**Hand-over after the visit: brushless servo motor with adapter plate and pinion**

The customer is a specialist maker of geared robot axes, sold and repaired through dealers. They need 3,000 brushless servo motors a year, each delivered with its adapter plate and pinion, ready to bolt on.

**Output:** 4.0 Nm at stall, 11.3 Nm peak, and 1,140 W at the shaft at 3,900 rpm, in both directions. Their drive runs on 230 V mains and gives 6.1 A continuous and 21.4 A peak. It reads a resolver (4 V, 5 kHz) and an overheat thermistor. It also holds standing loads, so no brake is wanted.

**Motor face:** NEMA 34, with 73.03 mm pilot, holes on a 98.43 mm circle, and a shaft end 12.7 mm across and 31.75 mm long with a 3.175 mm key. Dealers also sell the bare motor for other machines.

**Machine face:** four M8 threads on a 95 x 152 mm rectangle. The pinion's axis lies midway along the 152 and 31 mm in from one long side. At two opposite corners, 13 mm in along the short sides, are a 5 mm dowel hole and a fixed 5 mm dowel. The flat is 140 x 195 mm, centred on the threads.

**Gear:** module 0.7, 20 degrees, 12 mm wide, 14 to 26 mm in front of the machine face. It needs a 40-tooth pinion.

**Cables:** existing plugs for MS3102 shell 20 receptacles, one with 7 contacts and one with 17, leaving square to the shaft.

**Room:** 205 mm behind the machine face, a 95 mm square body apart from the connectors and what holds them, and 80 mm from axis to connector tops. Complete mass is 7 kg at most.

**Conditions:** gear oil in front, hose water all round (IP65 with the plugs on), 40 °C air, no fan. Bearings should last 20,000 hours at full output.

Dealers must be able to change the motor or pinion with hex keys and a puller, without setting the feedback. It is a middle-priced product: cost matters, but a return through a dealer hurts more.

---

**What the gear does to the shaft**

I start at the pinion, because its position is not mine to choose. Forty teeth of module 0.7 give a 28 mm pitch circle. Peak torque puts 11.3 / 0.014 = 807 N along the teeth, or 860 N with the 20 degree pressure angle. At 2.8 Nm, the torque behind 1,140 W at 3,900 rpm, the tooth force is 213 N.

The machine's threads lie outside any NEMA 34 flange, so a plate has to join the two, and its thickness pushes the motor away from the gear. I choose 16 mm of 6061-T6. A 10 mm plate would shorten the lever by 6 mm, but it would have only a quarter of the bending stiffness between fixings 152 mm apart. It also could not hold 13 mm of dowel. With 16 mm, the middle of the teeth stands 36 mm in front of the motor's flange, beyond the end of the standard shaft. The pinion therefore carries its teeth on an overhanging nose, with 28 mm of its bore on the shaft.

Teeth cut on the shaft itself would be stiffer, but the dealers could then neither change the pinion nor sell the bare motor. The pinion is separate, in 42CrMo4, with a key and an M4 set screw that bears on the key. The key sees 11.3 / 0.00634 = 1,780 N over 19 x 1.5 mm, less 2.4 mm of length at the set screw's hole, about 72 MPa. The teeth see 807 / (12 x 0.7 x 0.39), about 250 MPa in bending.

**Four newton metres from 6.1 amperes**

The body can be a finned or plain sleeve round a stack, or the stack itself. A 4 mm sleeve round an 85.9 mm stack comes to 94 mm, which just fits. It adds a part and puts a joint between the iron and the air that cools it. I leave the stack exposed and painted, clamped between two end castings. Its corners are relieved round the mounting screws, with 0.5 mm to spare beside a 10 mm washer.

Six poles and 18 slots give one slot per pole and phase. Nine slots with a coil on each tooth would have shorter coil ends, but a winding factor of 0.866 costs 13% of the torque per turn. I take nine coils that each span three slots, 31 turns of 1.0 mm wire, three in series to a phase. The copper fills about 40% of a slot.

Magnets 3 mm thick across a 0.75 mm gap give about 0.9 T. With 93 turns a phase and about 1.3 mWb a pole, the line voltage is √3 x 3 x 93 x 0.0013 / √2 = 0.44 V per rad/s. That has three consequences:

- Torque is √3 x 0.44 = 0.76 Nm per ampere, so 6.1 A gives 4.6 Nm before losses.
- At 21.4 A the straight-line sum is 16.3 Nm. About 30% may be lost to saturation before the peak falls short.
- At 3,900 rpm the motor makes 180 V, under the 230 V that the drive can supply.

This takes 82 mm of iron: 164 sheets of 0.5 mm M400-50A. Half the length would give 2.3 Nm at the same current. Doubling the turns in thinner wire would restore the torque at well over twice the heat.

Straight slots under straight magnets would cog. Slanting the slots would make the coils hard to draw in, so I step the magnets instead. There are four rows, each 5 degrees further round, which together cover one slot pitch of 20 degrees. Each row sits on its own pack of 20 rotor sheets, between ribs, glued and bound with 0.25 mm glass tape. That leaves 0.5 mm of running clearance. A brass ring at each end gives metal to drill away in balancing.

**Bearings, and where the shaft is weakest**

The bearing centres are 111 mm apart and the tooth force acts 46.5 mm in front of the first. At peak the front bearing carries 860 x 157.5 / 111 = 1,220 N. At full output it carries 302 N, plus 70 N of preload. Together they count as about 320 N, so a 6202 of about 7.7 kN rating lasts (7,700 / 320)³ = 13,900 million turns, some 60,000 hours. A 6002 there would last less than half as long.

The front bearing locates the shaft, between a shoulder and a retaining ring. A seat cut in aluminium would open by about 0.03 mm over 80 K, so the bell is cast round a steel insert. The rear 6002 has to slide as the rotor warms, so its seat can be plain aluminium. An O-ring stops the outer ring creeping, and a wave washer preloads both bearings.

The shaft is 42CrMo4, nitrided before its last grinding. Where the 12.68 mm output end meets the seal track, peak bending is 860 x 32.8 / 200 mm³ = 141 MPa before any notch effect. A square step there would sharpen it, so the shaft rises by an R3 blend and a cone of about 30 degrees. The front journal's undercut is the tightest step. I estimate 270 MPa there with the notch, against about 325 that the steel bears for good without nitriding. I ramp it at 15 degrees and round it R0.8.

**Castings, sheets and joints**

At 3,000 a year, dies pay for the bell, rear housing and cover in A380, and press tools pay for the sheets. Thin sheets do not add up to an exact length, so the stack gets a 2.5 mm sheet of DC01 at each end. The stack is welded first. Then both ends are faced to 87 mm overall and bored 80 mm from the stator bore, as registers for the castings' 79.96 mm spigots. Four M4 tie bolts pull everything together from the front. A spring pin at each joint clocks the casting and carries the earth.

Against water and oil there is a 15 x 30 x 5 lip seal in the pilot, sealant on both stack joints, gaskets under the receptacles, and a sponge gasket that runs inside the cover screws. Bare faces on the plate would let gear oil out and water in, so each has an O-ring of 1.5 mm cord in a 1.1 mm groove: 75 mm inside on the motor's face, 85 mm on the machine's. Both lie within the M5 threads, which go right through the plate, and no hole pierces it inside them.

**Resolver and leads**

I buy a frameless size 21 resolver. Its rotor is keyed and held by a lock nut with a tab washer. Its stator lies in a turned recess under two cleats, so it can be turned to electrical zero once, here, and never by a dealer.

Three 16 AWG leads run from the power receptacle to splices on the coil ends, and a fourth to an earth lug. Six 28 AWG leads serve the resolver and two the thermistors. A tie holds their slack forward, away from the turning nut.

**Building it and taking it apart**

The rotor is pressed into the bell, then the wound stator is lowered over it on a guide, because the magnets pull hard. Rear housing, tie bolts, resolver, leads and cover follow. The shaft seal goes in after them, then key, pinion and the plate with its O-rings.

In the field the pinion comes off with one set screw and a puller. The connector pad stands behind the two upper mounting screws, but leaves 99 mm behind their heads, enough for an ordinary hex key. Changing a front bearing means dismantling the motor, which is a workshop job.

**Check against the brief**

- Stall torque: 4.6 Nm calculated for 4.0; to be tested.
- Peak torque: depends on saturation; to be tested.
- 1,140 W at 3,900 rpm: 180 V of 230 V used before winding drops. The iron's losses at that speed add heat. Drops and losses are still to be worked out, then full output is to be tested in both directions.
- Heat: 3 x 6.1² x 0.89 ohm = 99 W at stall. At an assumed 0.97 K/W that is 96 K, so 136 °C in 40 °C air against a 155 °C winding. When the motor holds a load still, one phase can take two thirds of that heat and run hotter. A single thermistor could sit on a cooler one, so each phase has its own, all three in series. Before release 4.0 Nm must be held in a test at the worst shaft angle. The thermal resistance is the least certain figure here; to be tested.
- Bearing life: met by calculation, about 60,000 hours against 20,000; grease life when hot to be tested.
- Length behind the machine face: met, 16 + 167 = 183 mm of 205.
- Body: met, 85.9 mm of 95; the pad that holds the connectors stands 48.5 mm above the axis. Connector tops: met, 71.6 mm of 80.
- Plate on the flat: met, 122 x 173 mm, at most 64.5 mm from the centre of the threads where 70 is allowed.
- Gear: met; the pinion's teeth run from 13.5 to 26.5 mm in front of the machine face, the gear's from 14 to 26.
- NEMA face: met, 73.03 mm pilot and 98.43 mm circle.
- Shaft end: missed. It is 31.75 mm long, but 12.7 mm across only over the outer 27.8. The cone must move back behind the flange face, and the seal's lip with it, or the customer must say whether hubs on the other machines clear it; this is open.
- Machine fixings: met, four 9 mm holes on 95 x 152 mm, dowels 13 mm in. Receptacles: met, shell 20 with 7 and 17 contacts. Resolver: met, 4 V and 5 kHz.
- Mass: 5.85 kg estimated against 7; to be weighed.
- IP65: to be tested on the motor with its plate. The tie bolts lie outside the 75 mm O-ring, and water could creep along them and between the sheets. Each needs a seal under its head, which the model lacks. The brief does not give the machine's opening; that it lies inside the plate's 85 mm O-ring is still to be checked.
- Shaft strength: missed. A broken shaft lets the load fall, so it needs a factor of 1.5 at peak. Before nitriding the undercut has 325 / 270 = 1.2, and the inner end of the pinion's keyseat is not worked out. Before release both must be worked out afresh for the nitrided steel, and reshaped where they fall short of 1.5; the model has neither reworked.
- Shaft and tooth wear: the teeth are not surface-hardened; they, the undercut and the keyseat all need an endurance run.
- Dealer service: met for motor and pinion; four M5 screws and one M4 take hex keys, and the resolver stays set.
- Cost: not costed; to be worked out before the dies are ordered.

design.py (build123d, millimetres) builds the pieces and their assembly, and ends with product, the parts list, where each made piece names the folder of its shop programs. Its other words: bodies: what moves as one, the first standing still; joins: how the copies of a body hold; joints: a tree, each at 0 in the pose drawn; cables: drawn only; order: each copy with the way it comes from, and how far; show: about six seconds of the product at work; in_place: wound, tied or threaded where it sits; yearly: how many are made in a year; spec: the ratings, loads, sizes and flows of such a product; drives: what moves each axis. Part 1 of 2:

FILE: design.py
"""Brushless servo motor, NEMA 34, six poles, with resolver, adapter plate and pinion.

Motor frame: Z runs along the shaft from the flange face to the rear, Y toward the receptacles.
"""
from math import acos, atan2, copysign, cos, degrees, pi, radians, sin, sqrt, tan

from build123d import *


# NEMA 34 face
PILOT_D, PILOT_H = 73.03, 1.52
BOLT_CIRCLE, MOUNT_HOLE_D = 98.43, 5.55
MOUNT_PITCH = BOLT_CIRCLE / sqrt(2)
MOUNT_HOLES = [(x * MOUNT_PITCH / 2, y * MOUNT_PITCH / 2) for x, y in ((1, 1), (-1, 1), (-1, -1), (1, -1))]
OUTPUT_D, OUTPUT_L = 12.7, 31.75  # 1/2 x 1 1/4 inch shaft end
KEY_W, KEY_L, KEY_OVER, KEY_Z = 3.175, 22.2, 14.2, -19  # 1/8 inch square key

# Fits and castings
SLIP, PRESS, BEARING_FIT = 0.02, 0.04, 0.01
LEAD_IN, EDGE_BREAK = 0.5, 0.3
STOCK = 0.5
DRAFT, DEEP_DRAFT, CORE_DRAFT, PIN_DRAFT, SHORT_DRAFT = 0.8, 1, 1.5, 2, 3
WALL, CAST_R, PIN_TIP_R = 4, 1.5, 0.8
M3, M4, M5 = 3, 4, 5
TAP_DRILL = {M3: 2.5, M4: 3.3, M5: 4.2}
PITCH = {M3: 0.5, M4: 0.7, M5: 0.8}
CLEARANCE = {M3: 3.4, M4: 4.5}
DRILL_POINT = 0.3

# Section of the body
BODY = 85.9
RELIEF, RELIEF_R, LOBE_R = 29.3, 5.5, 4
FLAT_W, FLAT_DEPTH, FLAT_RAMP, FLAT_R = 35, 0.6, 2.5, 2
TIE_OUT, TIE_SIDE = 37, 23.5
TIE_HOLES = [(TIE_SIDE, TIE_OUT), (-TIE_OUT, TIE_SIDE), (-TIE_SIDE, -TIE_OUT), (TIE_OUT, -TIE_SIDE)]
OTHER_LOBES = [(x, -y) for x, y in TIE_HOLES]
PIN_LOBE, FREE_LOBES, LOBE_CORE_D = OTHER_LOBES[0], OTHER_LOBES[1:], 6  # the free ones are cored out from the joint faces
SPRING_PIN_D, SPRING_PIN_L, SPRING_PIN_IN = 4, 16, 7  # one in each casting clocks it to the stack and carries the earth across
TIE_L, TIE_THREAD, TIE_SHANK_D, TIE_SEAT, TIE_SEAT_D = 110, 14, 3.55, 5, 8
REGISTER_D, SPIGOT_D, SPIGOT_H, COIL_ROOM_D = 80, 79.96, 2.3, 77

# Front bell
BELL_L = 21.5
FLANGE_T, FLANGE_R = 11.5, 5
BELL_FLOOR, BELL_BOSS_D = 3.5, 47
SEAL_D, SEAL_W = 30, 5
JOURNAL_D = 15
FRONT_BEARING_D, FRONT_BEARING_W, FRONT_RACE_D, FRONT_BEARING_Z = 35, 11, 21.4, 5  # 6202
FRONT_BEARING_CORNER = 0.6  # the least that a 6202 has at its bore
INSERT_D, INSERT_L, INSERT_LIP_D, INSERT_CHAMFER = 41, 17, 27, 1
ANCHOR_D, ANCHOR_W, ANCHOR_Z = 39.4, 3, 5
CIRCLIP_D, CIRCLIP_T, CIRCLIP_GROOVE_W = 37, 1.5, 1.6  # DIN 472 for a 35 bore
CIRCLIP_Z = FRONT_BEARING_Z + FRONT_BEARING_W
INSERT_LIP = FRONT_BEARING_Z - BELL_FLOOR
INSERT_GROOVE_Z = CIRCLIP_Z - BELL_FLOOR  # the ring has 0.1 of room; the wave washer keeps the bearing on the lip

# Stator: 18 slots, nine coils of 31 turns of 1.0 wire (40% fill), three in series to a phase
SHEET_T, SHEETS = 0.5, 164  # stacked to height under the press, to the nearest sheet
END_T = 2.5  # one thick sheet at each end takes the facing cut and the register in place of five thin ones
IRON_Z, IRON_L = BELL_L + END_T, SHEETS * SHEET_T
STACK_L = IRON_L + 2 * END_T  # faced to within 0.05 after welding
STATOR_BORE, SLOTS, TOOTH_W = 49.5, 18, 4.4
SLOT_ANGLE = 360 / SLOTS
SLOT_MOUTH, SLOT_TOP, SLOT_BOTTOM, SLOT_R = 2, 25.6, 35.5, 1.5
CLOTH_T, VARNISH = 0.25, 0.03
LINER_T, LINER_OUT = 0.25, 3  # it stands out of both ends of the iron, without cuffs
LINER_L = IRON_L + 2 * LINER_OUT
WEDGE_T, WEDGE_LEG, WEDGE_INSET = 0.35, 3.5, LINER_T + 2 * VARNISH
WEDGE_END = SLOT_TOP + WEDGE_INSET + WEDGE_LEG
COILS, COIL_SPAN = 9, 3 * SLOT_ANGLE
COIL_NECK, COIL_HEAD, COIL_R = 3.5, 10, 1.6
LANE_IN, LANE_OUT, LANE_W, LANE_PAST = 28.8, 33.4, 4.3, 4.5
LANE_GAP, LANE_BETWEEN = LANE_OUT - LANE_IN - LANE_W, (LANE_IN + LANE_OUT) / 2
SEPARATOR_OVER, FLAP_ANGLE = 1, 8
LACE_T, LACE_W = 0.3, 1.5
FRONT_HEAD_Z, REAR_HEAD_Z = IRON_Z - COIL_NECK, IRON_Z + IRON_L + COIL_NECK
COIL_END = REAR_HEAD_Z + COIL_HEAD
SLOT_ANGLES = [SLOT_ANGLE * (k + 0.5) for k in range(SLOTS)]
COIL_ANGLES = SLOT_ANGLES[::2]
BEAD_W, BEAD_L, BEAD_H = 3, 8, 2.8
BEAD_ANGLES = [angle + SLOT_ANGLE / 2 for angle in COIL_ANGLES]  # each under a stitch of the lacing
SPLICE_ANGLES, THERMISTOR_ANGLES, STAR_ANGLE = BEAD_ANGLES[:3], BEAD_ANGLES[3:6], BEAD_ANGLES[-1]  # three coils in a row are one of each phase
BUNDLE_D, STRAP_W, STRAP_T = 2.8, 2.5, 1  # the tie round the feedback leads
LABEL_L, LABEL_W, LABEL_T, LABEL_R, LABEL_Z = 57, 50, 0.2, 1, 63.5

# Rear housing, lengths from its joint face
HOUSING_Z, HOUSING_L = BELL_L + STACK_L, 49
PAD_FRONT, PAD_TOP, PAD_R, HOUSING_PARTING = 8, 48.5, 2, 10
REAR_TAPER = (HOUSING_L - HOUSING_PARTING) * tan(radians(DRAFT))
PAD_AS_CAST = PAD_TOP + REAR_TAPER + STOCK / 2
RIM, WEB_FRONT, WEB_ARM, WEB_HOLE_D = 3.2, 17.5, 27, 24
WEB_BACK = WEB_FRONT + WALL
HUB_D, HUB_FRONT = 41, 7
REAR_BEARING_D, REAR_BEARING_W, REAR_RACE_D, REAR_BEARING_AT = 32, 9, 20.4, 8.5  # 6002
WAVE_D, WAVE_BORE, WAVE_T, WAVE_GAP, WAVE_SQUEEZE = 31.2, 25.5, 0.35, 1.5, 0.2
REAR_SEAT_END = REAR_BEARING_AT + REAR_BEARING_W + WAVE_GAP
CORD, CORD_GROOVE_D, CORD_GROOVE_W = 1.5, 34.4, 2  # the O-ring that keeps the outer ring from creeping
CORD_AT = REAR_BEARING_AT + REAR_BEARING_W / 2
NEST_D, NEST_LIP_D, NEST_SEAT, NEST_END = 59, 47, 23.5, 31  # the resolver's recess
POST_W, POST_FROM, POST_END, POST_TAP = 7.5, 26.8, 37, 7
CLEAT_ANGLES, CLEAT_SCREW_R, LEDGE_FROM, LEDGE_W = (165, 345), 30.5, 34.2, 9
EARTH_ANGLE, EARTH_R, LUG_TURN = 15, 33, 20
TIE_TAP, COVER_TAP, THROUGH_PAD, TAP_RUNOUT = 8, 6.5, 8, 1.5

# Rear cover
COVER_INSET, COVER_T = 1, 2
CROWN_D, CROWN_H, CROWN_R = 75, 8.5, 3
COVER_LIP_D, COVER_LIP_H = 76.8, 2.3
COVER_X, COVER_Y = 36.7, 24.7
COVER_KEYED_Y = COVER_Y + 2  # the far upper screw is out of pattern, so that the cover goes on one way only
COVER_HOLES = [(COVER_X, COVER_KEYED_Y), (-COVER_X, COVER_Y), (-COVER_X, -COVER_Y), (COVER_X, -COVER_Y)]
COVER_BOSS_R, OPENING_R, OPENING_SLANT, PAD_EXTRA = 3.8, 2, 40, 1.5
FOOT_D, FOOT_RUN, FOOT_H = 4.6, 2, 1  # the cover is screwed down on four feet, which squeeze its gasket by a third
SPONGE_T, SPONGE_LAND, SPONGE_NOTCH_R = 1.5, 3, FOOT_D / 2 + 0.1
COVER_Z = HOUSING_Z + HOUSING_L + FOOT_H

# Receptacles: MS3102, shell size 20, thread 1 1/4-18 UNEF
SOCKET_X, SOCKET_AT, SOCKET_HOLE_D = 20, 29.5, 29
SHELL_SQUARE, SHELL_PITCH, SHELL_FLANGE_T, SHELL_HOLE_D, SHELL_R = 38.1, 29.36, 2.5, 3.2, 3
BARREL_D, BARREL_H, BARREL_BORE, BARREL_PITCH, BARREL_TURNS, BARREL_ROOT_R = 31.75, 19.8, 28, 25.4 / 18, 11, 0.8
TAIL_D, TAIL_L, PIN_BLOCK_D, PIN_BLOCK_TOP = 28.4, 7, 25.4, 6
PIN_TOP, CUP_L, POWER_PIN_D, SIGNAL_PIN_D = 16, 4, 2.4, 1.6
GASKET_T, GASKET_GAP, SHELL_SCREW_L = 1, 0.8, 8
SHELL_Y = PAD_TOP + GASKET_GAP
PAD_HOLES = [(side * SOCKET_X + x * SHELL_PITCH / 2, SOCKET_AT + z * SHELL_PITCH / 2)
             for side in (1, -1) for x, z in ((1, 1), (1, -1), (-1, -1), (-1, 1))]

# Rotor
CORE_D, CORE_BORE, CORE_SHEET_T, CORE_SHEETS = 42, 20, 1, 80
CORE_L = CORE_SHEETS * CORE_SHEET_T
CORE_Z = IRON_Z + (IRON_L - CORE_L) / 2
CORE_HOLE_D, CORE_HOLE_R = 5, 14.5
POLES, MAGNET_ROWS, MAGNET_T, MAGNET_ARC, GLUE = 6, 4, 3, 50, 0.05
MAGNET_L, MAGNET_R = 19.5, 0.5
PACK_SHEETS, PACK_L, SKEW_STEP = CORE_SHEETS // MAGNET_ROWS, CORE_L / MAGNET_ROWS, SLOT_ANGLE / MAGNET_ROWS  # a pack for each row
RIB_W, RIB_H = 3.4, 1  # between the poles, 0.13 clear of each magnet
WRAP_T = 0.25
BALANCE_D, BALANCE_T = 44, 2.5
SHOULDER_D, COLLAR_D, COLLAR_L, TRACK_D = 19, 24, 3.5, 14.95
TRACK_Z, TRACK_CONE_L, TRACK_BLEND_R = -3.2, 2, 3  # the output end runs into the seal's track by a blend and a 30 degree cone
COLLAR_Z = CORE_Z + CORE_L + BALANCE_T
REAR_BEARING_Z = HOUSING_Z + REAR_BEARING_AT
NUT_THREAD, NUT_PITCH, NUT_D, NUT_H, NUT_SLOT_DEPTH = 10, 0.75, 18, 4, 2  # lock nut KM0
NUT_WASHER_T, TAB_W, TAB_SEAT_W, TAB_SEAT_FLOOR = 1, 3, 3.1, 3.4  # tab washer MB0
CENTRE_D, CENTRE_DEPTH = 3, 2.6
UNDERCUT_D, UNDERCUT_W, GRIND_RELIEF = 8.8, 2, 0.4
UNDERCUT_RAMP, UNDERCUT_R = 15, 0.8  # the front journal's undercut is ramped, and rounded into its shoulder under the bearing's corner

# Frameless resolver, size 21
RESOLVER_D, RESOLVER_L, RESOLVER_BORE, RESOLVER_HUB_D, RESOLVER_ROTOR_D, RESOLVER_GAP = 52.4, 23, 12.7, 20, 32, 0.3
RESOLVER_GROOVE_D, RESOLVER_GROOVE_AT, RESOLVER_GROOVE_W = 48.8, 16.5, 2.8
RESOLVER_LEAD_AT, RESOLVER_LEAD_ANGLE, RESOLVER_SLEEVE = 12, 130, 2
RESOLVER_WALL, RESOLVER_OUTLET = 3, (7, 3)
RESOLVER_STACK, RESOLVER_TRANSFORMER = (3.5, 4.5), (13, 9)  # start, length
RESOLVER_COILS = (0.5, 11)  # start, end
RESOLVER_Z = HOUSING_Z + NEST_SEAT
RESOLVER_KEY_W, RESOLVER_KEY_L, RESOLVER_KEYSEAT, RESOLVER_KEYWAY = 3, 8, 1.8, 1.4  # DIN 6885 A, with its depths in shaft and hub
RESOLVER_KEY_Z, RESOLVER_KEY_FLOOR = RESOLVER_Z + RESOLVER_L / 2, RESOLVER_BORE / 2 - RESOLVER_KEYSEAT
THREAD_Z = RESOLVER_Z + RESOLVER_L - UNDERCUT_W - 0.5  # the undercut lies inside the resolver, and the tab washer on the full thread
SHAFT_END = 162
CLEAT_D, CLEAT_T, CLEAT_HUB_D, CLEAT_HUB_L = 11.6, 2.2, 8, 2.5
LEDGE_END = NEST_SEAT + RESOLVER_GROOVE_AT
LUG_T, LUG_L, LUG_BARREL_D, LOCK_WASHER_T = 0.8, 11, 3.4, 0.4

# Adapter plate
PLATE_NEAR, PLATE_FAR, PLATE_H, PLATE_T, PLATE_R = 74, 48, 173, 16, 1
PLATE_BORE = 73.08
FIXING_D, FIXING_NEAR, FIXING_FAR, FIXING_Y = 9, -64, 31, 76
FIXING_HOLES = [(FIXING_FAR, FIXING_Y), (FIXING_NEAR, FIXING_Y), (FIXING_NEAR, -FIXING_Y), (FIXING_FAR, -FIXING_Y)]
DOWEL_D, DOWEL_L, DOWEL_OUT, DOWEL_BESIDE = 5, 20, 7, 13
DOWEL_FITS = (4.98, 5.02)  # ISO 2338 5 m6: the plate's own dowel is pressed in, the machine's slips in
DOWEL_HOLES = [(FIXING_NEAR + DOWEL_BESIDE, -FIXING_Y), (FIXING_FAR - DOWEL_BESIDE, FIXING_Y)]
PLATE_HOLES = [(FIXING_HOLES, FIXING_D), *(([place], d) for place, d in zip(DOWEL_HOLES, DOWEL_FITS)), (MOUNT_HOLES, M5)]
MOTOR_CORD_D, MACHINE_CORD_D, FACE_GROOVE, CORD_STRETCH = 75, 85, 1.1, 0.4  # an O-ring in each face, stretched onto its groove's inner wall
PLATE_CORDS = [(MOTOR_CORD_D, PLATE_T - FACE_GROOVE), (MACHINE_CORD_D, 0)]  # bore, and where the groove starts
MOUNT_SCREW_L, MOUNT_WASHER_T = 25, 1

# Pinion
MODULE, TEETH, PRESSURE_ANGLE, BACKLASH = 0.7, 40, 20, 0.04
PINION_D = MODULE * (TEETH + 2)
PINION_Z, PINION_L, FACE_W, PINION_HUB_D = -42.5, 39, 13, 24
KEY_TOP = KEY_OVER - OUTPUT_D / 2
KEYWAY_W, KEYWAY_TO = 3.2, 8
SET_SCREW_L, SET_SCREW_SINK, SET_SCREW_Z, SHAFT_ANGLE = 4, 4.8, -17, 122

LEAN = degrees(atan2(PLATE_H / 2 - BODY / 2 + REAR_TAPER, HOUSING_Z + HOUSING_L + LEAD_IN))
MOTOR = Rot(0, LEAN, 0) * Plane.YZ.location * Pos(0, PLATE_H / 2, LEAD_IN)

ON_BASE = (Align.CENTER, Align.CENTER, Align.MIN)
UNDER_BASE = (Align.CENTER, Align.CENTER, Align.MAX)


def polar(radius, angle):
    return radius * cos(radians(angle)), radius * sin(radians(angle))


def level(z):
    return Plane.XY.offset(z)


def half_section(corners, rounded=(), radius=CAST_R):
    """A section to revolve, from (diameter, z) corners; those numbered in rounded get the radius."""
    points = [(d / 2, z) for d, z in corners]
    with BuildSketch(Plane.XZ) as section:
        Polygon(*points, align=None)
        for k in rounded:
            fillet(section.vertices().sort_by_distance(points[k])[0], radius)
    return section.sketch


def ring_section(bore, outside, start, length):
    return half_section([(bore, start), (outside, start), (outside, start + length), (bore, start + length)])


def sector(inner, outer, start, end):
    """Part of a ring between two radii and two angles."""
    with BuildSketch() as shape:
        with BuildLine():
            inside = CenterArc((0, 0), inner, start, end - start)
            outside = CenterArc((0, 0), outer, start, end - start)
            Line(inside @ 0, outside @ 0)
            Line(inside @ 1, outside @ 1)
        make_face()
    return shape.sketch


def drafted(outline, start, end, angle=DRAFT):
    """An outline extruded from z = start to z = end, narrowing by its draft."""
    with BuildPart() as block:
        extrude(level(start) * outline, end - start, dir=(0, 0, 1))
        draft(block.faces().filter_by(Axis.Z, reverse=True), level(start), angle if end > start else -angle)
    return block.part


def disc(d):
    with BuildSketch() as outline:
        Circle(d / 2)
    return outline.sketch


def tapped_hole(size, depth):
    """A blind tapped hole along -Z, with the drill's run-out and point."""
    drill, end = TAP_DRILL[size], depth + TAP_RUNOUT
    with BuildPart() as hole:
        revolve(half_section([(0, 0), (0, -end - DRILL_POINT * drill), (drill, -end), (drill, -depth),
                              (size, -depth), (size, 0)]), Axis.Z)
    return hole.part


def spring_pin_hole():
    """A blind drilled hole along -Z, with its lead-in; the pin is pressed down to the drill's cone."""
    d, depth = SPRING_PIN_D, SPRING_PIN_IN
    with BuildPart() as hole:
        revolve(half_section([(0, 0), (0, -depth - DRILL_POINT * d), (d, -depth), (d, -EDGE_BREAK), (d + 2 * EDGE_BREAK, 0)]), Axis.Z)
    return hole.part


def rounded_polygon(corners):
    """An outline from (x, y, radius) corners, anticlockwise."""
    with BuildSketch() as outline:
        Polygon(*[corner[:2] for corner in corners], align=None)
        for x, y, radius in corners:
            if radius:
                fillet(outline.vertices().sort_by_distance((x, y))[0], radius)
    return outline.sketch


def both_sides(right, left=None):
    return [*right, *((-x, y, radius) for x, y, radius in reversed(left or right))]


def turned(corners, angle):
    c, s = polar(1, angle)
    return [(c * x - s * y, s * x + c * y, radius) for x, y, radius in corners]


def lobe_corners(inset=0):
    """One relieved corner of the square, between its two lobes."""
    half, relief = BODY / 2 - inset, RELIEF - inset
    return [(half, relief, LOBE_R - inset), (relief, relief, RELIEF_R + inset), (relief, half, LOBE_R - inset)]


def body_corners(inset=0, top=None):
    """The square with relieved corners; with top, its upper half is the full-width connector pad."""
    upper = [(BODY / 2 - inset, top - inset, PAD_R)] if top else lobe_corners(inset)
    return both_sides(turned(lobe_corners(inset), -90) + upper)


def body_outline(inset=0, top=None):
    return rounded_polygon(body_corners(inset, top))


# ---------------------------------------------------------------- adapter plate and pinion

def make_adapter_plate():
    with BuildPart() as plate:
        with BuildSketch():
            with Locations(((PLATE_FAR - PLATE_NEAR) / 2, 0)):
                RectangleRounded(PLATE_NEAR + PLATE_FAR, PLATE_H, PLATE_R)
            Circle(PLATE_BORE / 2, mode=Mode.SUBTRACT)  # takes the NEMA 34 pilot
        extrude(amount=PLATE_T)
        front, back = plate.faces().filter_by(Axis.Z).sort_by(Axis.Z)
        chamfer(front.edges() + back.outer_wire().edges(), LEAD_IN)
        chamfer(plate.faces().sort_by(Axis.Z)[-1].inner_wires()[0].edges(), EDGE_BREAK)
        for places, d in PLATE_HOLES:
            with Locations(*places):
                Cylinder(d / 2, PLATE_T, align=ON_BASE, mode=Mode.SUBTRACT)
                Cone(d / 2 + EDGE_BREAK, d / 2, EDGE_BREAK, align=ON_BASE, mode=Mode.SUBTRACT)
        for bore, start in PLATE_CORDS:
            wall = bore + CORD_STRETCH
            revolve(ring_section(wall, wall + 2 * CORD_GROOVE_W, start, FACE_GROOVE), Axis.Z, mode=Mode.SUBTRACT)
    return plate.part


def tooth_gap():
    """One involute gap, half a pitch from the X axis."""
    pitch_r, angle = MODULE * TEETH / 2, radians(PRESSURE_ANGLE)
    base_r, root_r, past_tip = pitch_r * cos(angle), pitch_r - 1.25 * MODULE, pitch_r + 1.1 * MODULE

    def half_gap(r):
        roll = acos(min(base_r / r, 1))
        return degrees(pi / TEETH / 2 + BACKLASH / pitch_r / 2 - (tan(angle) - angle) + tan(roll) - roll)

    radii = [root_r + (past_tip - root_r) * k / 4 for k in range(5)]
    with BuildSketch() as gap:
        with BuildLine():
            right = Spline([polar(r, 180 / TEETH - half_gap(r)) for r in radii])
            left = Spline([polar(r, 180 / TEETH + half_gap(r)) for r in radii])
            Line(right @ 0, left @ 0)
            Line(right @ 1, left @ 1)
        make_face()
    return gap.sketch


def make_pinion():
    with BuildPart() as pinion:
        Cylinder(PINION_D / 2, FACE_W, align=ON_BASE)
        Cylinder(PINION_HUB_D / 2, PINION_L, align=ON_BASE)
        Cylinder(OUTPUT_D / 2, PINION_L, align=ON_BASE, mode=Mode.SUBTRACT)
        rims = pinion.edges().filter_by(GeomType.CIRCLE).group_by(Axis.Z)
        chamfer(rims[0] + rims[-1], EDGE_BREAK)
        with BuildSketch():
            gap = tooth_gap()
            with PolarLocations(0, TEETH):
                add(gap)
        extrude(amount=FACE_W, mode=Mode.SUBTRACT)
        Box(KEYWAY_TO, KEYWAY_W, PINION_L, align=(Align.MIN, Align.CENTER, Align.MIN), mode=Mode.SUBTRACT)
        with BuildSketch(Plane.YZ.offset(KEY_TOP - 1)):
            with Locations((0, SET_SCREW_Z - PINION_Z)):
                Circle(M4 / 2)
        extrude(amount=PINION_HUB_D / 4, both=True, mode=Mode.SUBTRACT)
        with Locations(Plane.YZ.offset(PINION_HUB_D / 2) * Pos(0, SET_SCREW_Z - PINION_Z)):
            Cone(0, SET_SCREW_SINK / 2, SET_SCREW_SINK / 2, align=UNDER_BASE, mode=Mode.SUBTRACT)
    return pinion.part


# ---------------------------------------------------------------- front bell

def core_pins(places, d, start, end):
    """Drafted pins of a die, with rounded tips."""
    with BuildPart() as pin:
        add(drafted(disc(d), start, end, PIN_DRAFT))
        fillet(pin.edges().sort_by(Axis.Z)[-1 if end > start else 0], PIN_TIP_R)
    return [Pos(*place) * pin.part for place in places]


def front_bell_skin():
    """The outside as cast, parted at the back of the flange."""
    with BuildSketch() as flange:
        RectangleRounded(BODY, BODY, FLANGE_R)
    with BuildPart() as skin:
        add(drafted(flange.sketch, FLANGE_T, -STOCK))
        add(drafted(disc(PILOT_D + 2 * STOCK), -STOCK, -STOCK - PILOT_H, SHORT_DRAFT))
        add(drafted(body_outline(), FLANGE_T, BELL_L + STOCK))
        add(drafted(disc(SPIGOT_D + 2 * STOCK), BELL_L + STOCK, BELL_L + STOCK + SPIGOT_H, SHORT_DRAFT))
        fillet(skin.faces().filter_by(Axis.Z).sort_by(Axis.Z)[-2].inner_wires()[0].edges(), PIN_TIP_R)
    return skin.part


def front_bell_cores():
    """From the front the seal bore, the bolts' seats and the spring pin's lobe; from the rear the room for the coil ends, and pins in the lobes."""
    boss_end, mouth = BELL_FLOOR + INSERT_L, BELL_L + WALL
    lean = 2 * INSERT_L * tan(radians(CORE_DRAFT))
    with BuildPart() as coil_room:
        revolve(half_section([(0, boss_end), (BELL_BOSS_D, boss_end), (BELL_BOSS_D + lean, BELL_FLOOR),
                              (COIL_ROOM_D - 1.5 * lean, BELL_FLOOR), (COIL_ROOM_D, mouth), (0, mouth)],
                             rounded=(1, 2, 3)), Axis.Z)
    front = [drafted(disc(SEAL_D - 2 * STOCK), -PILOT_H - 2 * STOCK, BELL_FLOOR, SHORT_DRAFT),
             *core_pins(TIE_HOLES, TIE_SEAT_D - STOCK, -2 * STOCK, TIE_SEAT - STOCK),
             *core_pins([PIN_LOBE], LOBE_CORE_D, -2 * STOCK, FLANGE_T - 2),
             *core_pins(MOUNT_HOLES, MOUNT_HOLE_D - STOCK, -2 * STOCK, FLANGE_T - 2)]
    rear = [coil_room.part, *core_pins(FREE_LOBES, LOBE_CORE_D, BELL_L + 2 * STOCK, BELL_FLOOR),
            *core_pins([PIN_LOBE], SPRING_PIN_D - STOCK, BELL_L + 2 * STOCK, BELL_L - SPRING_PIN_IN),
            *core_pins(TIE_HOLES, CLEARANCE[M4] - STOCK / 2, BELL_L + 2 * STOCK, FLANGE_T - 2)]
    return front, rear


def insert_blank():
    """The outside of the bearing insert, with the groove that anchors it in the casting."""
    with BuildPart() as blank:
        Cylinder(INSERT_D / 2, INSERT_L, align=ON_BASE)
        chamfer(blank.edges().sort_by(Axis.Z)[0], INSERT_CHAMFER)
        revolve(ring_section(ANCHOR_D, INSERT_D, ANCHOR_Z, ANCHOR_W), Axis.Z, mode=Mode.SUBTRACT)
    return blank.part


def spigot_cut():
    """What the lathe takes off a joint face at z = 0 to leave the spigot standing on it."""
    return half_section([(SPIGOT_D, 0), (2 * BODY, 0), (2 * BODY, WALL), (0, WALL), (0, SPIGOT_H),
                         (SPIGOT_D - 2 * EDGE_BREAK, SPIGOT_H), (SPIGOT_D, SPIGOT_H - EDGE_BREAK)])


def make_front_bell():
    pin_hole = spring_pin_hole()
    with BuildPart() as bell:
        add(front_bell_skin())
        for cores in front_bell_cores():
            add(cores, mode=Mode.SUBTRACT)
        add(Pos(0, 0, BELL_FLOOR) * insert_blank(), mode=Mode.SUBTRACT)
        revolve(half_section([(PILOT_D, 0), (PILOT_D, EDGE_BREAK - PILOT_H), (PILOT_D - 2 * EDGE_BREAK, -PILOT_H),
                              (SEAL_D + 2 * LEAD_IN, -PILOT_H), (SEAL_D, LEAD_IN - PILOT_H), (SEAL_D, BELL_FLOOR),
                              (0, BELL_FLOOR), (0, -WALL), (2 * BODY, -WALL), (2 * BODY, 0)]),
                Axis.Z, mode=Mode.SUBTRACT)
        revolve(Pos(0, 0, BELL_L) * spigot_cut(), Axis.Z, mode=Mode.SUBTRACT)
        with Locations(*MOUNT_HOLES):
            Cylinder(MOUNT_HOLE_D / 2, FLANGE_T, align=ON_BASE, mode=Mode.SUBTRACT)
        with Locations(*TIE_HOLES):
            Cylinder(CLEARANCE[M4] / 2, BELL_L, align=ON_BASE, mode=Mode.SUBTRACT)
            Cylinder(TIE_SEAT_D / 2, TIE_SEAT, align=ON_BASE, mode=Mode.SUBTRACT)
        with Locations((*PIN_LOBE, BELL_L)):
            add(pin_hole, mode=Mode.SUBTRACT)
    return bell.part


def make_bearing_insert():
    """Cast in with a rough bore; seat, shoulder and groove are cut in the bell, in one chucking with its spigot."""
    seat = FRONT_BEARING_D + BEARING_FIT
    with BuildPart() as insert:
        add(insert_blank())
        revolve(half_section([(0, 0), (INSERT_LIP_D, 0), (INSERT_LIP_D, INSERT_LIP), (seat, INSERT_LIP),
                              (seat, INSERT_L - LEAD_IN), (seat + 2 * LEAD_IN, INSERT_L), (0, INSERT_L)]),
                Axis.Z, mode=Mode.SUBTRACT)
        revolve(ring_section(0, CIRCLIP_D, INSERT_GROOVE_Z, CIRCLIP_GROOVE_W), Axis.Z, mode=Mode.SUBTRACT)
    return insert.part


# ---------------------------------------------------------------- stator

def stack_corners():
    """The body's section with a shallow flat sunk between the lobes of each side."""
    half, floor, edge = BODY / 2, BODY / 2 - FLAT_DEPTH, FLAT_W / 2
    side = [(half, -edge - FLAT_RAMP, FLAT_R), (floor, -edge, FLAT_R), (floor, edge, FLAT_R), (half, edge + FLAT_RAMP, FLAT_R)]
    return [corner for k in range(4) for corner in turned(side + lobe_corners(), 90 * k)]


def slot_half_width(x, inset=0):
    half = radians(SLOT_ANGLE / 2)
    return x * tan(half) - (TOOTH_W / 2 + inset) / cos(half)


def slot_corners(inset=0, fold=0):
    """A slot on the X axis between two parallel teeth; fold rounds the corners under their tips."""
    top, bottom, radius = SLOT_TOP + inset, SLOT_BOTTOM - inset, SLOT_R - inset
    narrow, wide = slot_half_width(top, inset), slot_half_width(bottom, inset)
    return [(top, -narrow, fold), (bottom, -wide, radius), (bottom, wide, radius), (top, narrow, fold)]


def open_slot_corners():
    """A slot with its mouth, which runs on into the bore."""
    mouth, start = SLOT_MOUTH / 2, STATOR_BORE / 2 - 1
    corners = [(start, -mouth, 0), (SLOT_TOP, -mouth, 0), *slot_corners(), (SLOT_TOP, mouth, 0), (start, mouth, 0)]
    return [(x, y, radius or SHEET_T / 2) for x, y, radius in corners]


def make_stator_lamination():
    slot = rounded_polygon(open_slot_corners())
    with BuildPart() as sheet:
        with BuildSketch():
            add(rounded_polygon(stack_corners()))
            Circle(STATOR_BORE / 2, mode=Mode.SUBTRACT)
            with PolarLocations(0, SLOTS, SLOT_ANGLES[0]):
                add(slot, mode=Mode.SUBTRACT)
            with Locations(*TIE_HOLES):
                Circle(CLEARANCE[M4] / 2, mode=Mode.SUBTRACT)
            with Locations(PIN_LOBE):
                Circle(SPRING_PIN_D / 2, mode=Mode.SUBTRACT)
        extrude(amount=SHEET_T)
    return sheet.part


def make_end_lamination():
    """Faced and bored on the welded stack, true to its bore; with a hole in every lobe it serves at either end."""
    with BuildPart() as sheet:
        with BuildSketch():
            add(rounded_polygon(stack_corners()))
            Circle(REGISTER_D / 2, mode=Mode.SUBTRACT)
        extrude(amount=END_T)
        chamfer(sheet.faces().sort_by(Axis.Z)[-1].inner_wires()[0].edges(), EDGE_BREAK)
        with Locations(*TIE_HOLES, *OTHER_LOBES):
            Hole(CLEARANCE[M4] / 2)
    return sheet.part


def folded_paper(inset, thickness):
    """The section of paper that follows the slot all round."""
    with BuildSketch() as paper:
        add(rounded_polygon(slot_corners(inset, 2 * thickness)))
        add(rounded_polygon(slot_corners(inset + thickness, thickness)), mode=Mode.SUBTRACT)
    return paper.sketch


def make_slot_liner():
    """Creased paper, whose lips turn in under the tips of the teeth as far as the slot's mouth."""
    with BuildPart() as liner:
        with BuildSketch():
            add(folded_paper(VARNISH, LINER_T))
            with Locations((SLOT_TOP, 0)):
                Rectangle(SLOT_MOUTH, SLOT_MOUTH, mode=Mode.SUBTRACT)
        extrude(amount=LINER_L)
    return liner.part


def make_slot_wedge():
    """A channel that caps the coil inside the liner, and laps its lips and flanks."""
    with BuildPart() as wedge:
        extrude(folded_paper(WEDGE_INSET, WEDGE_T), LINER_L)
        split(bisect_by=Plane.YZ.offset(WEDGE_END), keep=Keep.BOTTOM)
    return wedge.part


def make_coil():
    """One coil of the chain winding: its ends pass outside one neighbour and inside the other, and clear over their sides."""
    middle, half, reach = COIL_SPAN / 2, LANE_W / 2, COIL_NECK - LANE_GAP
    with BuildSketch() as side:
        add(rounded_polygon(slot_corners(WEDGE_INSET)))
        split(bisect_by=Plane.YZ.offset(WEDGE_END + 2 * VARNISH), keep=Keep.TOP)
        add(rounded_polygon(slot_corners(WEDGE_INSET + WEDGE_T + VARNISH, WEDGE_T)))
    with BuildSketch() as sides:
        with PolarLocations(0, 2, angular_range=2 * COIL_SPAN):
            add(side.sketch)
    with BuildSketch() as head:
        add(sector(LANE_OUT - half, LANE_OUT + half, -LANE_PAST, middle))
        add(sector(LANE_IN - half, LANE_IN + half, middle, COIL_SPAN + LANE_PAST))
        add(sector(LANE_IN - half, LANE_OUT + half, middle - LANE_PAST, middle + LANE_PAST))
        corners = head.edges().filter_by(GeomType.LINE).vertices().sort_by_distance(polar(LANE_BETWEEN, middle))
        fillet(corners[2:], half - CLOTH_T)  # the two hollow corners take the folds of the separators
    with BuildPart() as coil:
        extrude(level(IRON_L + COIL_NECK) * head.sketch, COIL_HEAD, dir=(0, 0, 1))
        fillet(coil.edges().group_by(Axis.Z)[-1], COIL_R)
        with BuildSketch(level(IRON_L + reach)):
            add(sides.sketch)
            add(head.sketch, mode=Mode.INTERSECT)
        extrude(amount=LANE_GAP, dir=(0, 0, 1))
        add(coil.part.rotate(Axis((0, 0, IRON_L / 2), (*polar(1, middle), 0)), 180))
        extrude(level(-reach) * sides.sketch, IRON_L + 2 * reach, dir=(0, 0, 1))
    return coil.part


def make_phase_separator():
    """Cloth that stands between two coil heads and turns round the nose of each; a flap lies over each coil's side."""
    inner, outer, half = LANE_IN - LANE_W / 2, LANE_OUT + LANE_W / 2, CLOTH_T / 2
    start, end, foot = -SLOT_ANGLE / 4, 1.25 * SLOT_ANGLE, -(LANE_GAP + CLOTH_T) / 2
    fold = degrees(half / LANE_BETWEEN)
    with BuildPart() as cloth:
        with BuildSketch(level(foot)):
            add(sector(LANE_BETWEEN - half, LANE_BETWEEN + half, start - fold, end + fold))
            add(sector(LANE_BETWEEN, outer, start - fold, start + fold))
            add(sector(inner, LANE_BETWEEN, end - fold, end + fold))
        extrude(amount=COIL_HEAD + SEPARATOR_OVER - foot, dir=(0, 0, 1))
        with BuildSketch(level(foot)):
            add(sector(SLOT_TOP, LANE_BETWEEN, -FLAP_ANGLE, FLAP_ANGLE))
            add(sector(SLOT_TOP, outer, -FLAP_ANGLE, start))
            add(sector(LANE_BETWEEN, outer + SEPARATOR_OVER, SLOT_ANGLE - FLAP_ANGLE, SLOT_ANGLE + FLAP_ANGLE))
            add(sector(SLOT_TOP, outer, end, SLOT_ANGLE + FLAP_ANGLE))
        extrude(amount=CLOTH_T, dir=(0, 0, 1))
    return cloth.part


def make_lacing(height):
    """Tape stitched round the coil heads over every tooth, and carried on round their outside."""
    width, depth, arc = LANE_OUT - LANE_IN + LANE_W + VARNISH, height + LANE_GAP, degrees(LACE_W / LANE_BETWEEN)
    with BuildPart() as stitch:
        with BuildSketch(Plane.XZ):
            with Locations((LANE_BETWEEN, height - depth / 2)):
                RectangleRounded(width + 2 * LACE_T, depth + 2 * LACE_T, 2 * LACE_T)
                RectangleRounded(width, depth, LACE_T, mode=Mode.SUBTRACT)
        revolve(axis=Axis.Z, revolution_arc=arc)
    outside = 2 * LANE_BETWEEN + width
    with BuildPart() as lacing:
        revolve(ring_section(outside + LACE_T, outside + 3 * LACE_T, COIL_HEAD / 2, LACE_W), Axis.Z)
        with PolarLocations(0, SLOTS, -arc / 2):
            add(stitch.part)
    return lacing.part


def make_sleeved_bead():
    """The thermistor, or a crimped splice, in its sleeve."""
    with BuildPart() as bead:
        Box(BEAD_W, BEAD_L, BEAD_H, align=ON_BASE)
        fillet(bead.edges().filter_by(Axis.Y), BEAD_W / 4)
    return bead.part


def make_rating_label():
    """A film that follows the sunk flat on top of the stack."""
    slope = LABEL_T * tan(atan2(FLAT_DEPTH, FLAT_RAMP) / 2)
    foot, brow, edge = FLAT_W / 2, FLAT_W / 2 + FLAT_RAMP, LABEL_W / 2
    section = both_sides([(foot, 0, FLAT_R), (brow, FLAT_DEPTH, FLAT_R), (edge, FLAT_DEPTH, 0), (edge, FLAT_DEPTH + LABEL_T, 0),
                          (brow - slope, FLAT_DEPTH + LABEL_T, FLAT_R + LABEL_T), (foot - slope, LABEL_T, FLAT_R - LABEL_T)])
    with BuildPart() as label:
        extrude(rounded_polygon(section), LABEL_L / 2, both=True)
        fillet(label.edges().filter_by(Axis.Y), LABEL_R)
    return label.part


def make_tie_bolt():
    """A socket head on a shank of the rolled thread's blank size."""
    with BuildPart() as bolt:
        add(make_cap_screw(M4, TIE_L))
        revolve(ring_section(TIE_SHANK_D, M4, TIE_THREAD - TIE_L, TIE_L - TIE_THREAD), Axis.Z, mode=Mode.SUBTRACT)
    return bolt.part


# ---------------------------------------------------------------- rear housing and cover

def pad_blend(sunk=0.05):
    """The fillet where the pad's nose rises from the body."""
    with BuildPart() as blend:
        add(drafted(body_outline(sunk), HOUSING_PARTING, PAD_FRONT - WALL))
        extrude(level(PAD_FRONT + sunk) * disc(2 * BODY), 1)
        fillet(blend.faces().filter_by(Axis.Z).sort_by(Axis.Z)[1].inner_wires()[0].edges(), CAST_R)
        Box(BODY - 2 * PAD_R, PAD_TOP - PAD_R, BODY, align=(Align.CENTER, Align.MIN, Align.CENTER), mode=Mode.INTERSECT)
    return blend.part


def rear_housing_skin():
    """The outside as cast, parted just behind the rounded nose of the pad."""
    with_pad = body_outline(top=PAD_AS_CAST)
    with BuildPart() as skin:
        add(drafted(with_pad, HOUSING_PARTING, PAD_FRONT))
        fillet(skin.edges().group_by(Axis.Z)[0], CAST_R)
        add(drafted(body_outline(), HOUSING_PARTING, -STOCK))
        add(pad_blend())
        add(drafted(disc(SPIGOT_D + 2 * STOCK), -STOCK, -STOCK - SPIGOT_H, SHORT_DRAFT))
        fillet(skin.faces().filter_by(Axis.Z).sort_by(Axis.Z)[1].inner_wires()[0].edges(), PIN_TIP_R)
        add(drafted(with_pad, HOUSING_PARTING, HOUSING_L + STOCK))
    return skin.part


def opening_corners(inset, boss):
    """The housing's open back, round the bosses of the cover screws."""
    half, relief, x, y = BODY / 2 - inset, RELIEF - inset, COVER_X, COVER_Y
    c, s = polar(1, OPENING_SLANT)
    slant, r, round_boss = min(half, x * c + y * s - boss), OPENING_R, boss - 0.1
    return both_sides(*([(relief, -half, r), (relief, (relief * c - slant) / s, r), ((slant - (y - boss) * s) / c, boss - y, r),
                         (half, boss - y, r), (half, upper - boss, r), (x - boss, upper - boss, round_boss),
                         (x - boss, upper + boss, round_boss), (half, upper + boss, r), (half, PAD_TOP - inset - PAD_EXTRA, r)]
                        for upper in (COVER_KEYED_Y, COVER_Y)))


def rear_housing_cores():
    """From the front the room for coil ends and bearing, from the rear that for resolver and leads; they meet in three windows."""
    lean = 2 * (WEB_FRONT - HUB_FRONT) * tan(radians(CORE_DRAFT))
    seat, nest = REAR_BEARING_D - 2 * STOCK, RESOLVER_D - 2 * STOCK
    floor, mouth = PAD_FRONT + WALL, HOUSING_L + 2 * STOCK
    with BuildPart() as coil_room:
        revolve(half_section([(0, -WALL), (COIL_ROOM_D, -WALL), (COIL_ROOM_D - 2 * lean, WEB_FRONT),
                              (HUB_D + lean, WEB_FRONT), (HUB_D, HUB_FRONT), (seat, HUB_FRONT),
                              (seat - lean, REAR_SEAT_END - STOCK), (WEB_HOLE_D + lean, REAR_SEAT_END - STOCK),
                              (WEB_HOLE_D, WEB_BACK), (0, WEB_BACK)], rounded=(2, 3, 4, 6)), Axis.Z)
    with BuildSketch() as web:
        with Locations((0, -WEB_ARM / 2)):
            Rectangle(BODY, WEB_ARM, align=(Align.CENTER, Align.MIN))
            Rectangle(WEB_ARM, BODY / 2, align=(Align.CENTER, Align.MAX))
    with BuildSketch() as posts:
        with Locations(*[Rot(0, 0, angle) * Pos(POST_FROM, 0) for angle in (*CLEAT_ANGLES, EARTH_ANGLE)]):
            RectangleRounded(BODY / 4, POST_W, OPENING_R, align=(Align.MIN, Align.CENTER))
    with BuildSketch() as ledges:
        with Locations(*[Rot(0, 0, angle) * Pos(LEDGE_FROM, 0) for angle in CLEAT_ANGLES]):
            RectangleRounded(BODY / 4, LEDGE_W, OPENING_R, align=(Align.MIN, Align.CENTER))
    with BuildPart() as wiring_room:
        add(drafted(rounded_polygon(opening_corners(REAR_TAPER + RIM, COVER_BOSS_R)), mouth, floor, DEEP_DRAFT))
        fillet(wiring_room.edges().group_by(Axis.Z)[0], PIN_TIP_R)
        add(drafted(web.sketch, floor - 1, WEB_BACK, CORE_DRAFT), mode=Mode.SUBTRACT)
        revolve(half_section([(0, 0), (NEST_D + 3 * lean, 0), (NEST_D, NEST_END), (nest, NEST_END),
                              (nest - lean, NEST_SEAT + STOCK), (NEST_LIP_D, NEST_SEAT + STOCK),
                              (NEST_LIP_D - lean, WEB_BACK), (0, WEB_BACK)], (2, 4, 6), PIN_TIP_R), Axis.Z, mode=Mode.SUBTRACT)
        for outlines, end in ((posts, POST_END), (ledges, LEDGE_END)):
            for outline in outlines.faces():
                add(drafted(outline, floor - 1, end, CORE_DRAFT), mode=Mode.SUBTRACT)
    pins = [*core_pins(FREE_LOBES, LOBE_CORE_D, -2 * STOCK, PAD_FRONT + 1),
            *core_pins([PIN_LOBE], SPRING_PIN_D - STOCK, -2 * STOCK, SPRING_PIN_IN),
            *core_pins(TIE_HOLES, TAP_DRILL[M4] - STOCK / 2, -2 * STOCK, TIE_TAP + 1)]
    return [coil_room.part, *pins], [wiring_room.part]


POST_HOLES = [*(polar(CLEAT_SCREW_R, angle) for angle in CLEAT_ANGLES), polar(EARTH_R, EARTH_ANGLE)]


def make_rear_housing():
    seat, nest = REAR_BEARING_D + BEARING_FIT, RESOLVER_D + 2 * SLIP
    tie_hole, cover_hole, post_hole = tapped_hole(M4, TIE_TAP), tapped_hole(M3, COVER_TAP), tapped_hole(M3, POST_TAP)
    pin_hole = spring_pin_hole()
    with BuildPart() as housing:
        add(rear_housing_skin())
        for cores in rear_housing_cores():
            add(cores, mode=Mode.SUBTRACT)
        revolve(Rot(180, 0, 0) * spigot_cut(), Axis.Z, mode=Mode.SUBTRACT)
        split(bisect_by=level(HOUSING_L), keep=Keep.BOTTOM)
        split(bisect_by=Plane.XZ.offset(-PAD_TOP), keep=Keep.TOP)
        revolve(half_section([(0, HUB_FRONT), (seat + 2 * LEAD_IN, HUB_FRONT), (seat, HUB_FRONT + LEAD_IN),
                              (seat, REAR_SEAT_END), (0, REAR_SEAT_END)]), Axis.Z, mode=Mode.SUBTRACT)
        revolve(ring_section(0, CORD_GROOVE_D, CORD_AT - CORD_GROOVE_W / 2, CORD_GROOVE_W), Axis.Z, mode=Mode.SUBTRACT)
        revolve(half_section([(0, NEST_SEAT), (nest, NEST_SEAT), (nest, NEST_END - LEAD_IN),
                              (nest + 2 * LEAD_IN, NEST_END), (0, NEST_END)]), Axis.Z, mode=Mode.SUBTRACT)
        with BuildSketch(Plane.XZ.offset(-PAD_TOP)):
            with Locations((SOCKET_X, SOCKET_AT), (-SOCKET_X, SOCKET_AT)):
                Circle(SOCKET_HOLE_D / 2)
            with Locations(*PAD_HOLES):
                Circle(M3 / 2)
        extrude(amount=THROUGH_PAD, mode=Mode.SUBTRACT)
        with Locations(*TIE_HOLES):
            add(tie_hole, rotation=(180, 0, 0), mode=Mode.SUBTRACT)
        with Locations(PIN_LOBE):
            add(pin_hole, rotation=(180, 0, 0), mode=Mode.SUBTRACT)
        with Locations(*[(x, y, HOUSING_L) for x, y in COVER_HOLES]):
            add(cover_hole, mode=Mode.SUBTRACT)
        with Locations(*[(x, y, POST_END) for x, y in POST_HOLES]):
            add(post_hole, mode=Mode.SUBTRACT)
    return housing.part


def rear_cover_skin():
    """A plate with a round crown behind it; in front its four feet, and a lip that locates the gasket."""
    hole, lean = CLEARANCE[M3] / 2, tan(radians(SHORT_DRAFT))
    with BuildSketch() as feet:
        with Locations(*[(x + copysign(FOOT_RUN / 2, x), y) for x, y in COVER_HOLES]):
            SlotCenterToCenter(FOOT_RUN, FOOT_D)
    with BuildPart() as skin:
        add(drafted(body_outline(COVER_INSET, PAD_TOP), 0, COVER_T, SHORT_DRAFT))
        fillet(skin.edges().group_by(Axis.Z)[-1], COVER_T / 2)
        add(drafted(disc(CROWN_D), COVER_T, CROWN_H, SHORT_DRAFT))
        fillet(skin.edges().group_by(Axis.Z)[-1], CROWN_R)
        fillet(skin.faces().filter_by(Axis.Z).sort_by(Axis.Z)[1].inner_wires()[0].edges(), COVER_T / 2)
        add(drafted(disc(COVER_LIP_D), 0, -COVER_LIP_H, SHORT_DRAFT))
        chamfer(skin.edges().group_by(Axis.Z)[0], LEAD_IN)
        for foot in feet.faces():
            add(drafted(foot, 0, -FOOT_H, SHORT_DRAFT))
        with Locations(*COVER_HOLES):
            Cone(hole + FOOT_H * lean, hole, FOOT_H, align=UNDER_BASE, mode=Mode.SUBTRACT)
            Cone(hole, hole + COVER_T * lean, COVER_T, align=ON_BASE, mode=Mode.SUBTRACT)
    return skin.part


def rear_cover_core():
    with BuildPart() as core:
        add(drafted(disc(CROWN_D - 2 * COVER_T), -COVER_LIP_H, CROWN_H - COVER_T, SHORT_DRAFT))
        fillet(core.edges().group_by(Axis.Z)[-1], CAST_R)
    return core.part


def make_rear_cover():
    with BuildPart() as cover:
        add(rear_cover_skin())
        add(rear_cover_core(), mode=Mode.SUBTRACT)
    return cover.part


def gasket_corners():
    """The cover's outline, notched so that all four screws stay outside the seal."""
    half, relief, notch, x, y = BODY / 2 - COVER_INSET, RELIEF - COVER_INSET, SPONGE_NOTCH_R, COVER_X, COVER_Y
    tip, round_foot = PIN_TIP_R, FOOT_D / 2
    return both_sides(*([(relief, -half, LOBE_R - COVER_INSET), (relief, -relief, LOBE_R), (x - notch, -relief, tip),
                         (x - notch, notch - y, round_foot), (half, notch - y, tip), (half, upper - notch, tip),
                         (x - notch, upper - notch, round_foot), (x - notch, upper + notch, round_foot), (half, upper + notch, tip),
                         (half, PAD_TOP - COVER_INSET, PAD_R)] for upper in (COVER_KEYED_Y, COVER_Y)))


GASKET_WINDOW = opening_corners(COVER_INSET + SPONGE_LAND, SPONGE_NOTCH_R + SPONGE_LAND)


def make_cover_gasket():
    with BuildPart() as gasket:
        with BuildSketch():
            add(rounded_polygon(gasket_corners()))
            add(rounded_polygon(GASKET_WINDOW), mode=Mode.SUBTRACT)
        extrude(amount=SPONGE_T)
    return gasket.part


def make_resolver_cleat():
    """Its rim lies in the resolver's groove and on a ledge; the screw pulls between the two, where the hub stiffens it."""
    with BuildPart() as cleat:
        Cylinder(CLEAT_D / 2, CLEAT_T, align=ON_BASE)
        Cylinder(CLEAT_HUB_D / 2, CLEAT_HUB_L, align=UNDER_BASE)
        chamfer(cleat.edges().sort_by(Axis.Z)[0], EDGE_BREAK)
        Hole(CLEARANCE[M3] / 2)
    return cleat.part


# ---------------------------------------------------------------- rotor

# Each step of the shaft: diameter, and where it ends.
SHAFT_FRONT = [(OUTPUT_D - SLIP, TRACK_Z), (TRACK_D, FRONT_BEARING_Z - 1), (JOURNAL_D + BEARING_FIT, CIRCLIP_Z),
               (SHOULDER_D, CORE_Z - BALANCE_T - 1), (CORE_BORE + PRESS, COLLAR_Z)]

SHAFT_REAR = [(NUT_THREAD, THREAD_Z), (RESOLVER_BORE - SLIP, RESOLVER_Z),
              (JOURNAL_D + BEARING_FIT, REAR_BEARING_Z), (SHOULDER_D, COLLAR_Z + COLLAR_L)]
# Rise and run of the seal's cone, and of the rear journal's slim lead-in, which leaves the resolver its shoulder.
SHAFT_LEAD_INS = {TRACK_Z: ((TRACK_D - OUTPUT_D + SLIP) / 2, TRACK_CONE_L), RESOLVER_Z: (0.15, 0.6)}
UNDERCUT_RUN = (GRIND_RELIEF + BEARING_FIT) / 2 / tan(radians(UNDERCUT_RAMP))
FRONT_UNDERCUT = [(JOURNAL_D + BEARING_FIT, CIRCLIP_Z - UNDERCUT_W), (JOURNAL_D - GRIND_RELIEF, CIRCLIP_Z - UNDERCUT_W + UNDERCUT_RUN),
                  (JOURNAL_D - GRIND_RELIEF, CIRCLIP_Z)]
REAR_UNDERCUTS = [(UNDERCUT_D, THREAD_Z), (RESOLVER_BORE - GRIND_RELIEF, RESOLVER_Z), (JOURNAL_D - GRIND_RELIEF, REAR_BEARING_Z)]
KEYSEATS = [(KEY_TOP - KEY_W, KEY_Z, KEY_L, KEY_W), (RESOLVER_KEY_FLOOR, RESOLVER_KEY_Z, RESOLVER_KEY_L, RESOLVER_KEY_W)]


def shaft_profile(steps, start):
    """(diameter, z) from one end of the shaft up to its collar, with a lead-in at each step."""
    inward, corners, below = -copysign(1, start), [], 0
    for d, end in [*steps, (COLLAR_D, COLLAR_Z + COLLAR_L / 2)]:
        rise, run = SHAFT_LEAD_INS.get(start, (LEAD_IN, LEAD_IN))
        if d - below > 3 * rise:
            corners.append((d - 2 * rise, start))
        corners += [(d, start + inward * run), (d, end)]
        below, start = d, end
    return corners


def make_shaft():
    # The straight knurl under the core and the balance rings is drawn as a plain seat
    corners = [(0, CENTRE_DEPTH - OUTPUT_L), (CENTRE_D, -OUTPUT_L), *shaft_profile(SHAFT_FRONT, -OUTPUT_L)[:-1],
               *shaft_profile(SHAFT_REAR, SHAFT_END)[-2::-1], (CENTRE_D, SHAFT_END), (0, SHAFT_END - CENTRE_DEPTH)]
    with BuildPart() as shaft:
        revolve(half_section(corners, [corners.index(SHAFT_FRONT[0])], TRACK_BLEND_R), Axis.Z)
        revolve(half_section([*FRONT_UNDERCUT, (COLLAR_D, CIRCLIP_Z)]), Axis.Z, mode=Mode.SUBTRACT)
        fillet(shaft.edges().filter_by(GeomType.CIRCLE).sort_by_distance((0, 0, CIRCLIP_Z))[0], UNDERCUT_R)
        for d, z in REAR_UNDERCUTS:
            revolve(ring_section(d, COLLAR_D, z, UNDERCUT_W), Axis.Z, mode=Mode.SUBTRACT)
        for floor, z, length, width in KEYSEATS:
            with BuildSketch(Plane.YZ.offset(floor)):
                with Locations((0, z)):
                    SlotOverall(length, width, rotation=90)
            extrude(amount=width, mode=Mode.SUBTRACT)
        with BuildSketch(Plane.YZ.offset(TAB_SEAT_FLOOR)):
            SlotCenterPoint((0, SHAFT_END), (0, THREAD_Z + UNDERCUT_W), TAB_SEAT_W)
        extrude(amount=NUT_THREAD / 2, mode=Mode.SUBTRACT)
    return shaft.part


def rotor_corners():
    """The core's rim: six round seats for the magnets, and the ribs that locate them."""
    rim, half, r, pitch = CORE_D / 2, RIB_W / 2, CORE_SHEET_T / 2, 360 / POLES
    seat = radians(pitch / 2) - 2 * atan2(half, rim)
    pole = [(rim, -half, r), (rim + RIB_H, -half, r), (rim + RIB_H, half, r), (rim, half, r), (*polar(rim / cos(seat), pitch / 2), rim)]
    return [corner for k in range(POLES) for corner in turned(pole, pitch * (k - 0.5))]


def make_rotor_lamination():
    with BuildPart() as sheet:
        with BuildSketch():
            add(rounded_polygon(rotor_corners()))
            Circle(CORE_BORE / 2, mode=Mode.SUBTRACT)
            with PolarLocations(CORE_HOLE_R, POLES):
                Circle(CORE_HOLE_D / 2, mode=Mode.SUBTRACT)
        extrude(amount=CORE_SHEET_T)
    return sheet.part


def make_balance_ring():
    with BuildPart() as ring:
        revolve(ring_section(CORE_BORE, BALANCE_D, 0, BALANCE_T), Axis.Z)
        chamfer(ring.edges().filter_by(GeomType.CIRCLE).group_by(Axis.Z)[-1], LEAD_IN)
    return ring.part


def make_magnet():
    with BuildPart() as magnet:
        extrude(sector(CORE_D / 2 + GLUE, CORE_D / 2 + MAGNET_T, -MAGNET_ARC / 2, MAGNET_ARC / 2), MAGNET_L / 2, both=True)
        fillet(magnet.edges().filter_by(Axis.Z), MAGNET_R)
    return magnet.part


def make_ring(bore, outside, length):
    """A washer, a bearing's inner ring, or the tape round the magnets."""
    with BuildPart() as ring:
        revolve(ring_section(bore, outside, 0, length), Axis.Z)
    return ring.part


# ---------------------------------------------------------------- bought parts

def make_outer_ring(race, outside, width):
    with BuildPart() as ring:
        Cylinder(outside / 2, width, align=ON_BASE)
        chamfer(ring.edges().filter_by(GeomType.CIRCLE), 0.3)
        Hole(race / 2 + 0.25)
    return ring.part


def make_front_inner_ring():
    with BuildPart() as ring:
        add(make_ring(JOURNAL_D, FRONT_RACE_D, FRONT_BEARING_W))
        chamfer(ring.edges().filter_by(GeomType.CIRCLE).group_by(SortBy.RADIUS)[0], FRONT_BEARING_CORNER)
    return ring.part


def make_key(length, width):
    with BuildPart() as key:
        with BuildSketch(Plane.YZ):
            SlotOverall(length, width, rotation=90)
        extrude(amount=width)
    return key.part


def make_spring_pin(wall=0.8, slit=0.4):
    outside = SPRING_PIN_D + PRESS
    with BuildPart() as pin:
        revolve(ring_section(outside - 2 * wall, outside, 0, SPRING_PIN_L), Axis.Z)
        chamfer(pin.edges().filter_by(GeomType.CIRCLE).group_by(SortBy.RADIUS)[-1], EDGE_BREAK)
        Box(slit, outside, SPRING_PIN_L, align=(Align.CENTER, Align.MIN, Align.MIN), mode=Mode.SUBTRACT)
    return pin.part


def make_cable_tie(head=4):
    """Drawn tight round a bundle along Y, with its tail cut off."""
    with BuildPart() as tie:
        with BuildSketch(Plane.XZ):
            Circle(BUNDLE_D / 2 + STRAP_T)
            Circle(BUNDLE_D / 2, mode=Mode.SUBTRACT)
        extrude(amount=STRAP_W / 2, both=True)
        with Locations(((BUNDLE_D + STRAP_T + head) / 2, 0)):
            Box(head, head, head)
    return tie.part


def make_retaining_ring(bore=31.4, offset=0.6, gap=16, lug_r=2.2, eye_r=1):
    with BuildPart() as ring:
        with BuildSketch():
            Circle(CIRCLIP_D / 2)
            with Locations((offset, 0)):
                Circle(bore / 2, mode=Mode.SUBTRACT)
            add(sector(bore / 4, CIRCLIP_D, -gap - 6, gap + 6), mode=Mode.SUBTRACT)
            with Locations(*[polar(FRONT_BEARING_D / 2 - lug_r - 0.1, side * (gap + 9)) for side in (1, -1)]):
                Circle(lug_r)
                Circle(eye_r, mode=Mode.SUBTRACT)
        extrude(amount=CIRCLIP_T)
    return ring.part


def make_wave_washer(waves=3, steps=12):
    swing = (WAVE_GAP + WAVE_SQUEEZE - WAVE_T) / 2
    with BuildPart() as wave:
        for k in range(steps + 1):
            with BuildSketch(Plane.XZ.rotated((0, 0, 360 / waves * k / steps))):
                with Locations(((WAVE_D + WAVE_BORE) / 4, swing * sin(2 * pi * k / steps))):
                    Rectangle((WAVE_D - WAVE_BORE) / 2, WAVE_T)
        loft()
    with BuildPart() as washer:
        with PolarLocations(0, waves):
            add(wave.part)
    return washer.part


def make_o_ring(bore):
    with BuildPart() as ring:
        Torus((bore + CORD) / 2, CORD / 2)
    return ring.part


def make_shaft_seal(case=1.2, grip=0.3):
    """Its lip faces outward, against water and gear oil; its closed back stops on the insert."""
    lip = TRACK_D - grip
    with BuildPart() as seal:
        revolve(half_section([(lip, case), (lip + 1.5, LEAD_IN), (lip + 4.5, LEAD_IN), (lip + 4.5, SEAL_W - case),
                              (SEAL_D - 2 * case, SEAL_W - case), (SEAL_D - 2 * case, 0), (SEAL_D, 0),
                              (SEAL_D, SEAL_W - LEAD_IN), (SEAL_D - 2 * LEAD_IN, SEAL_W), (lip + 2, SEAL_W)]), Axis.Z)
    return seal.part
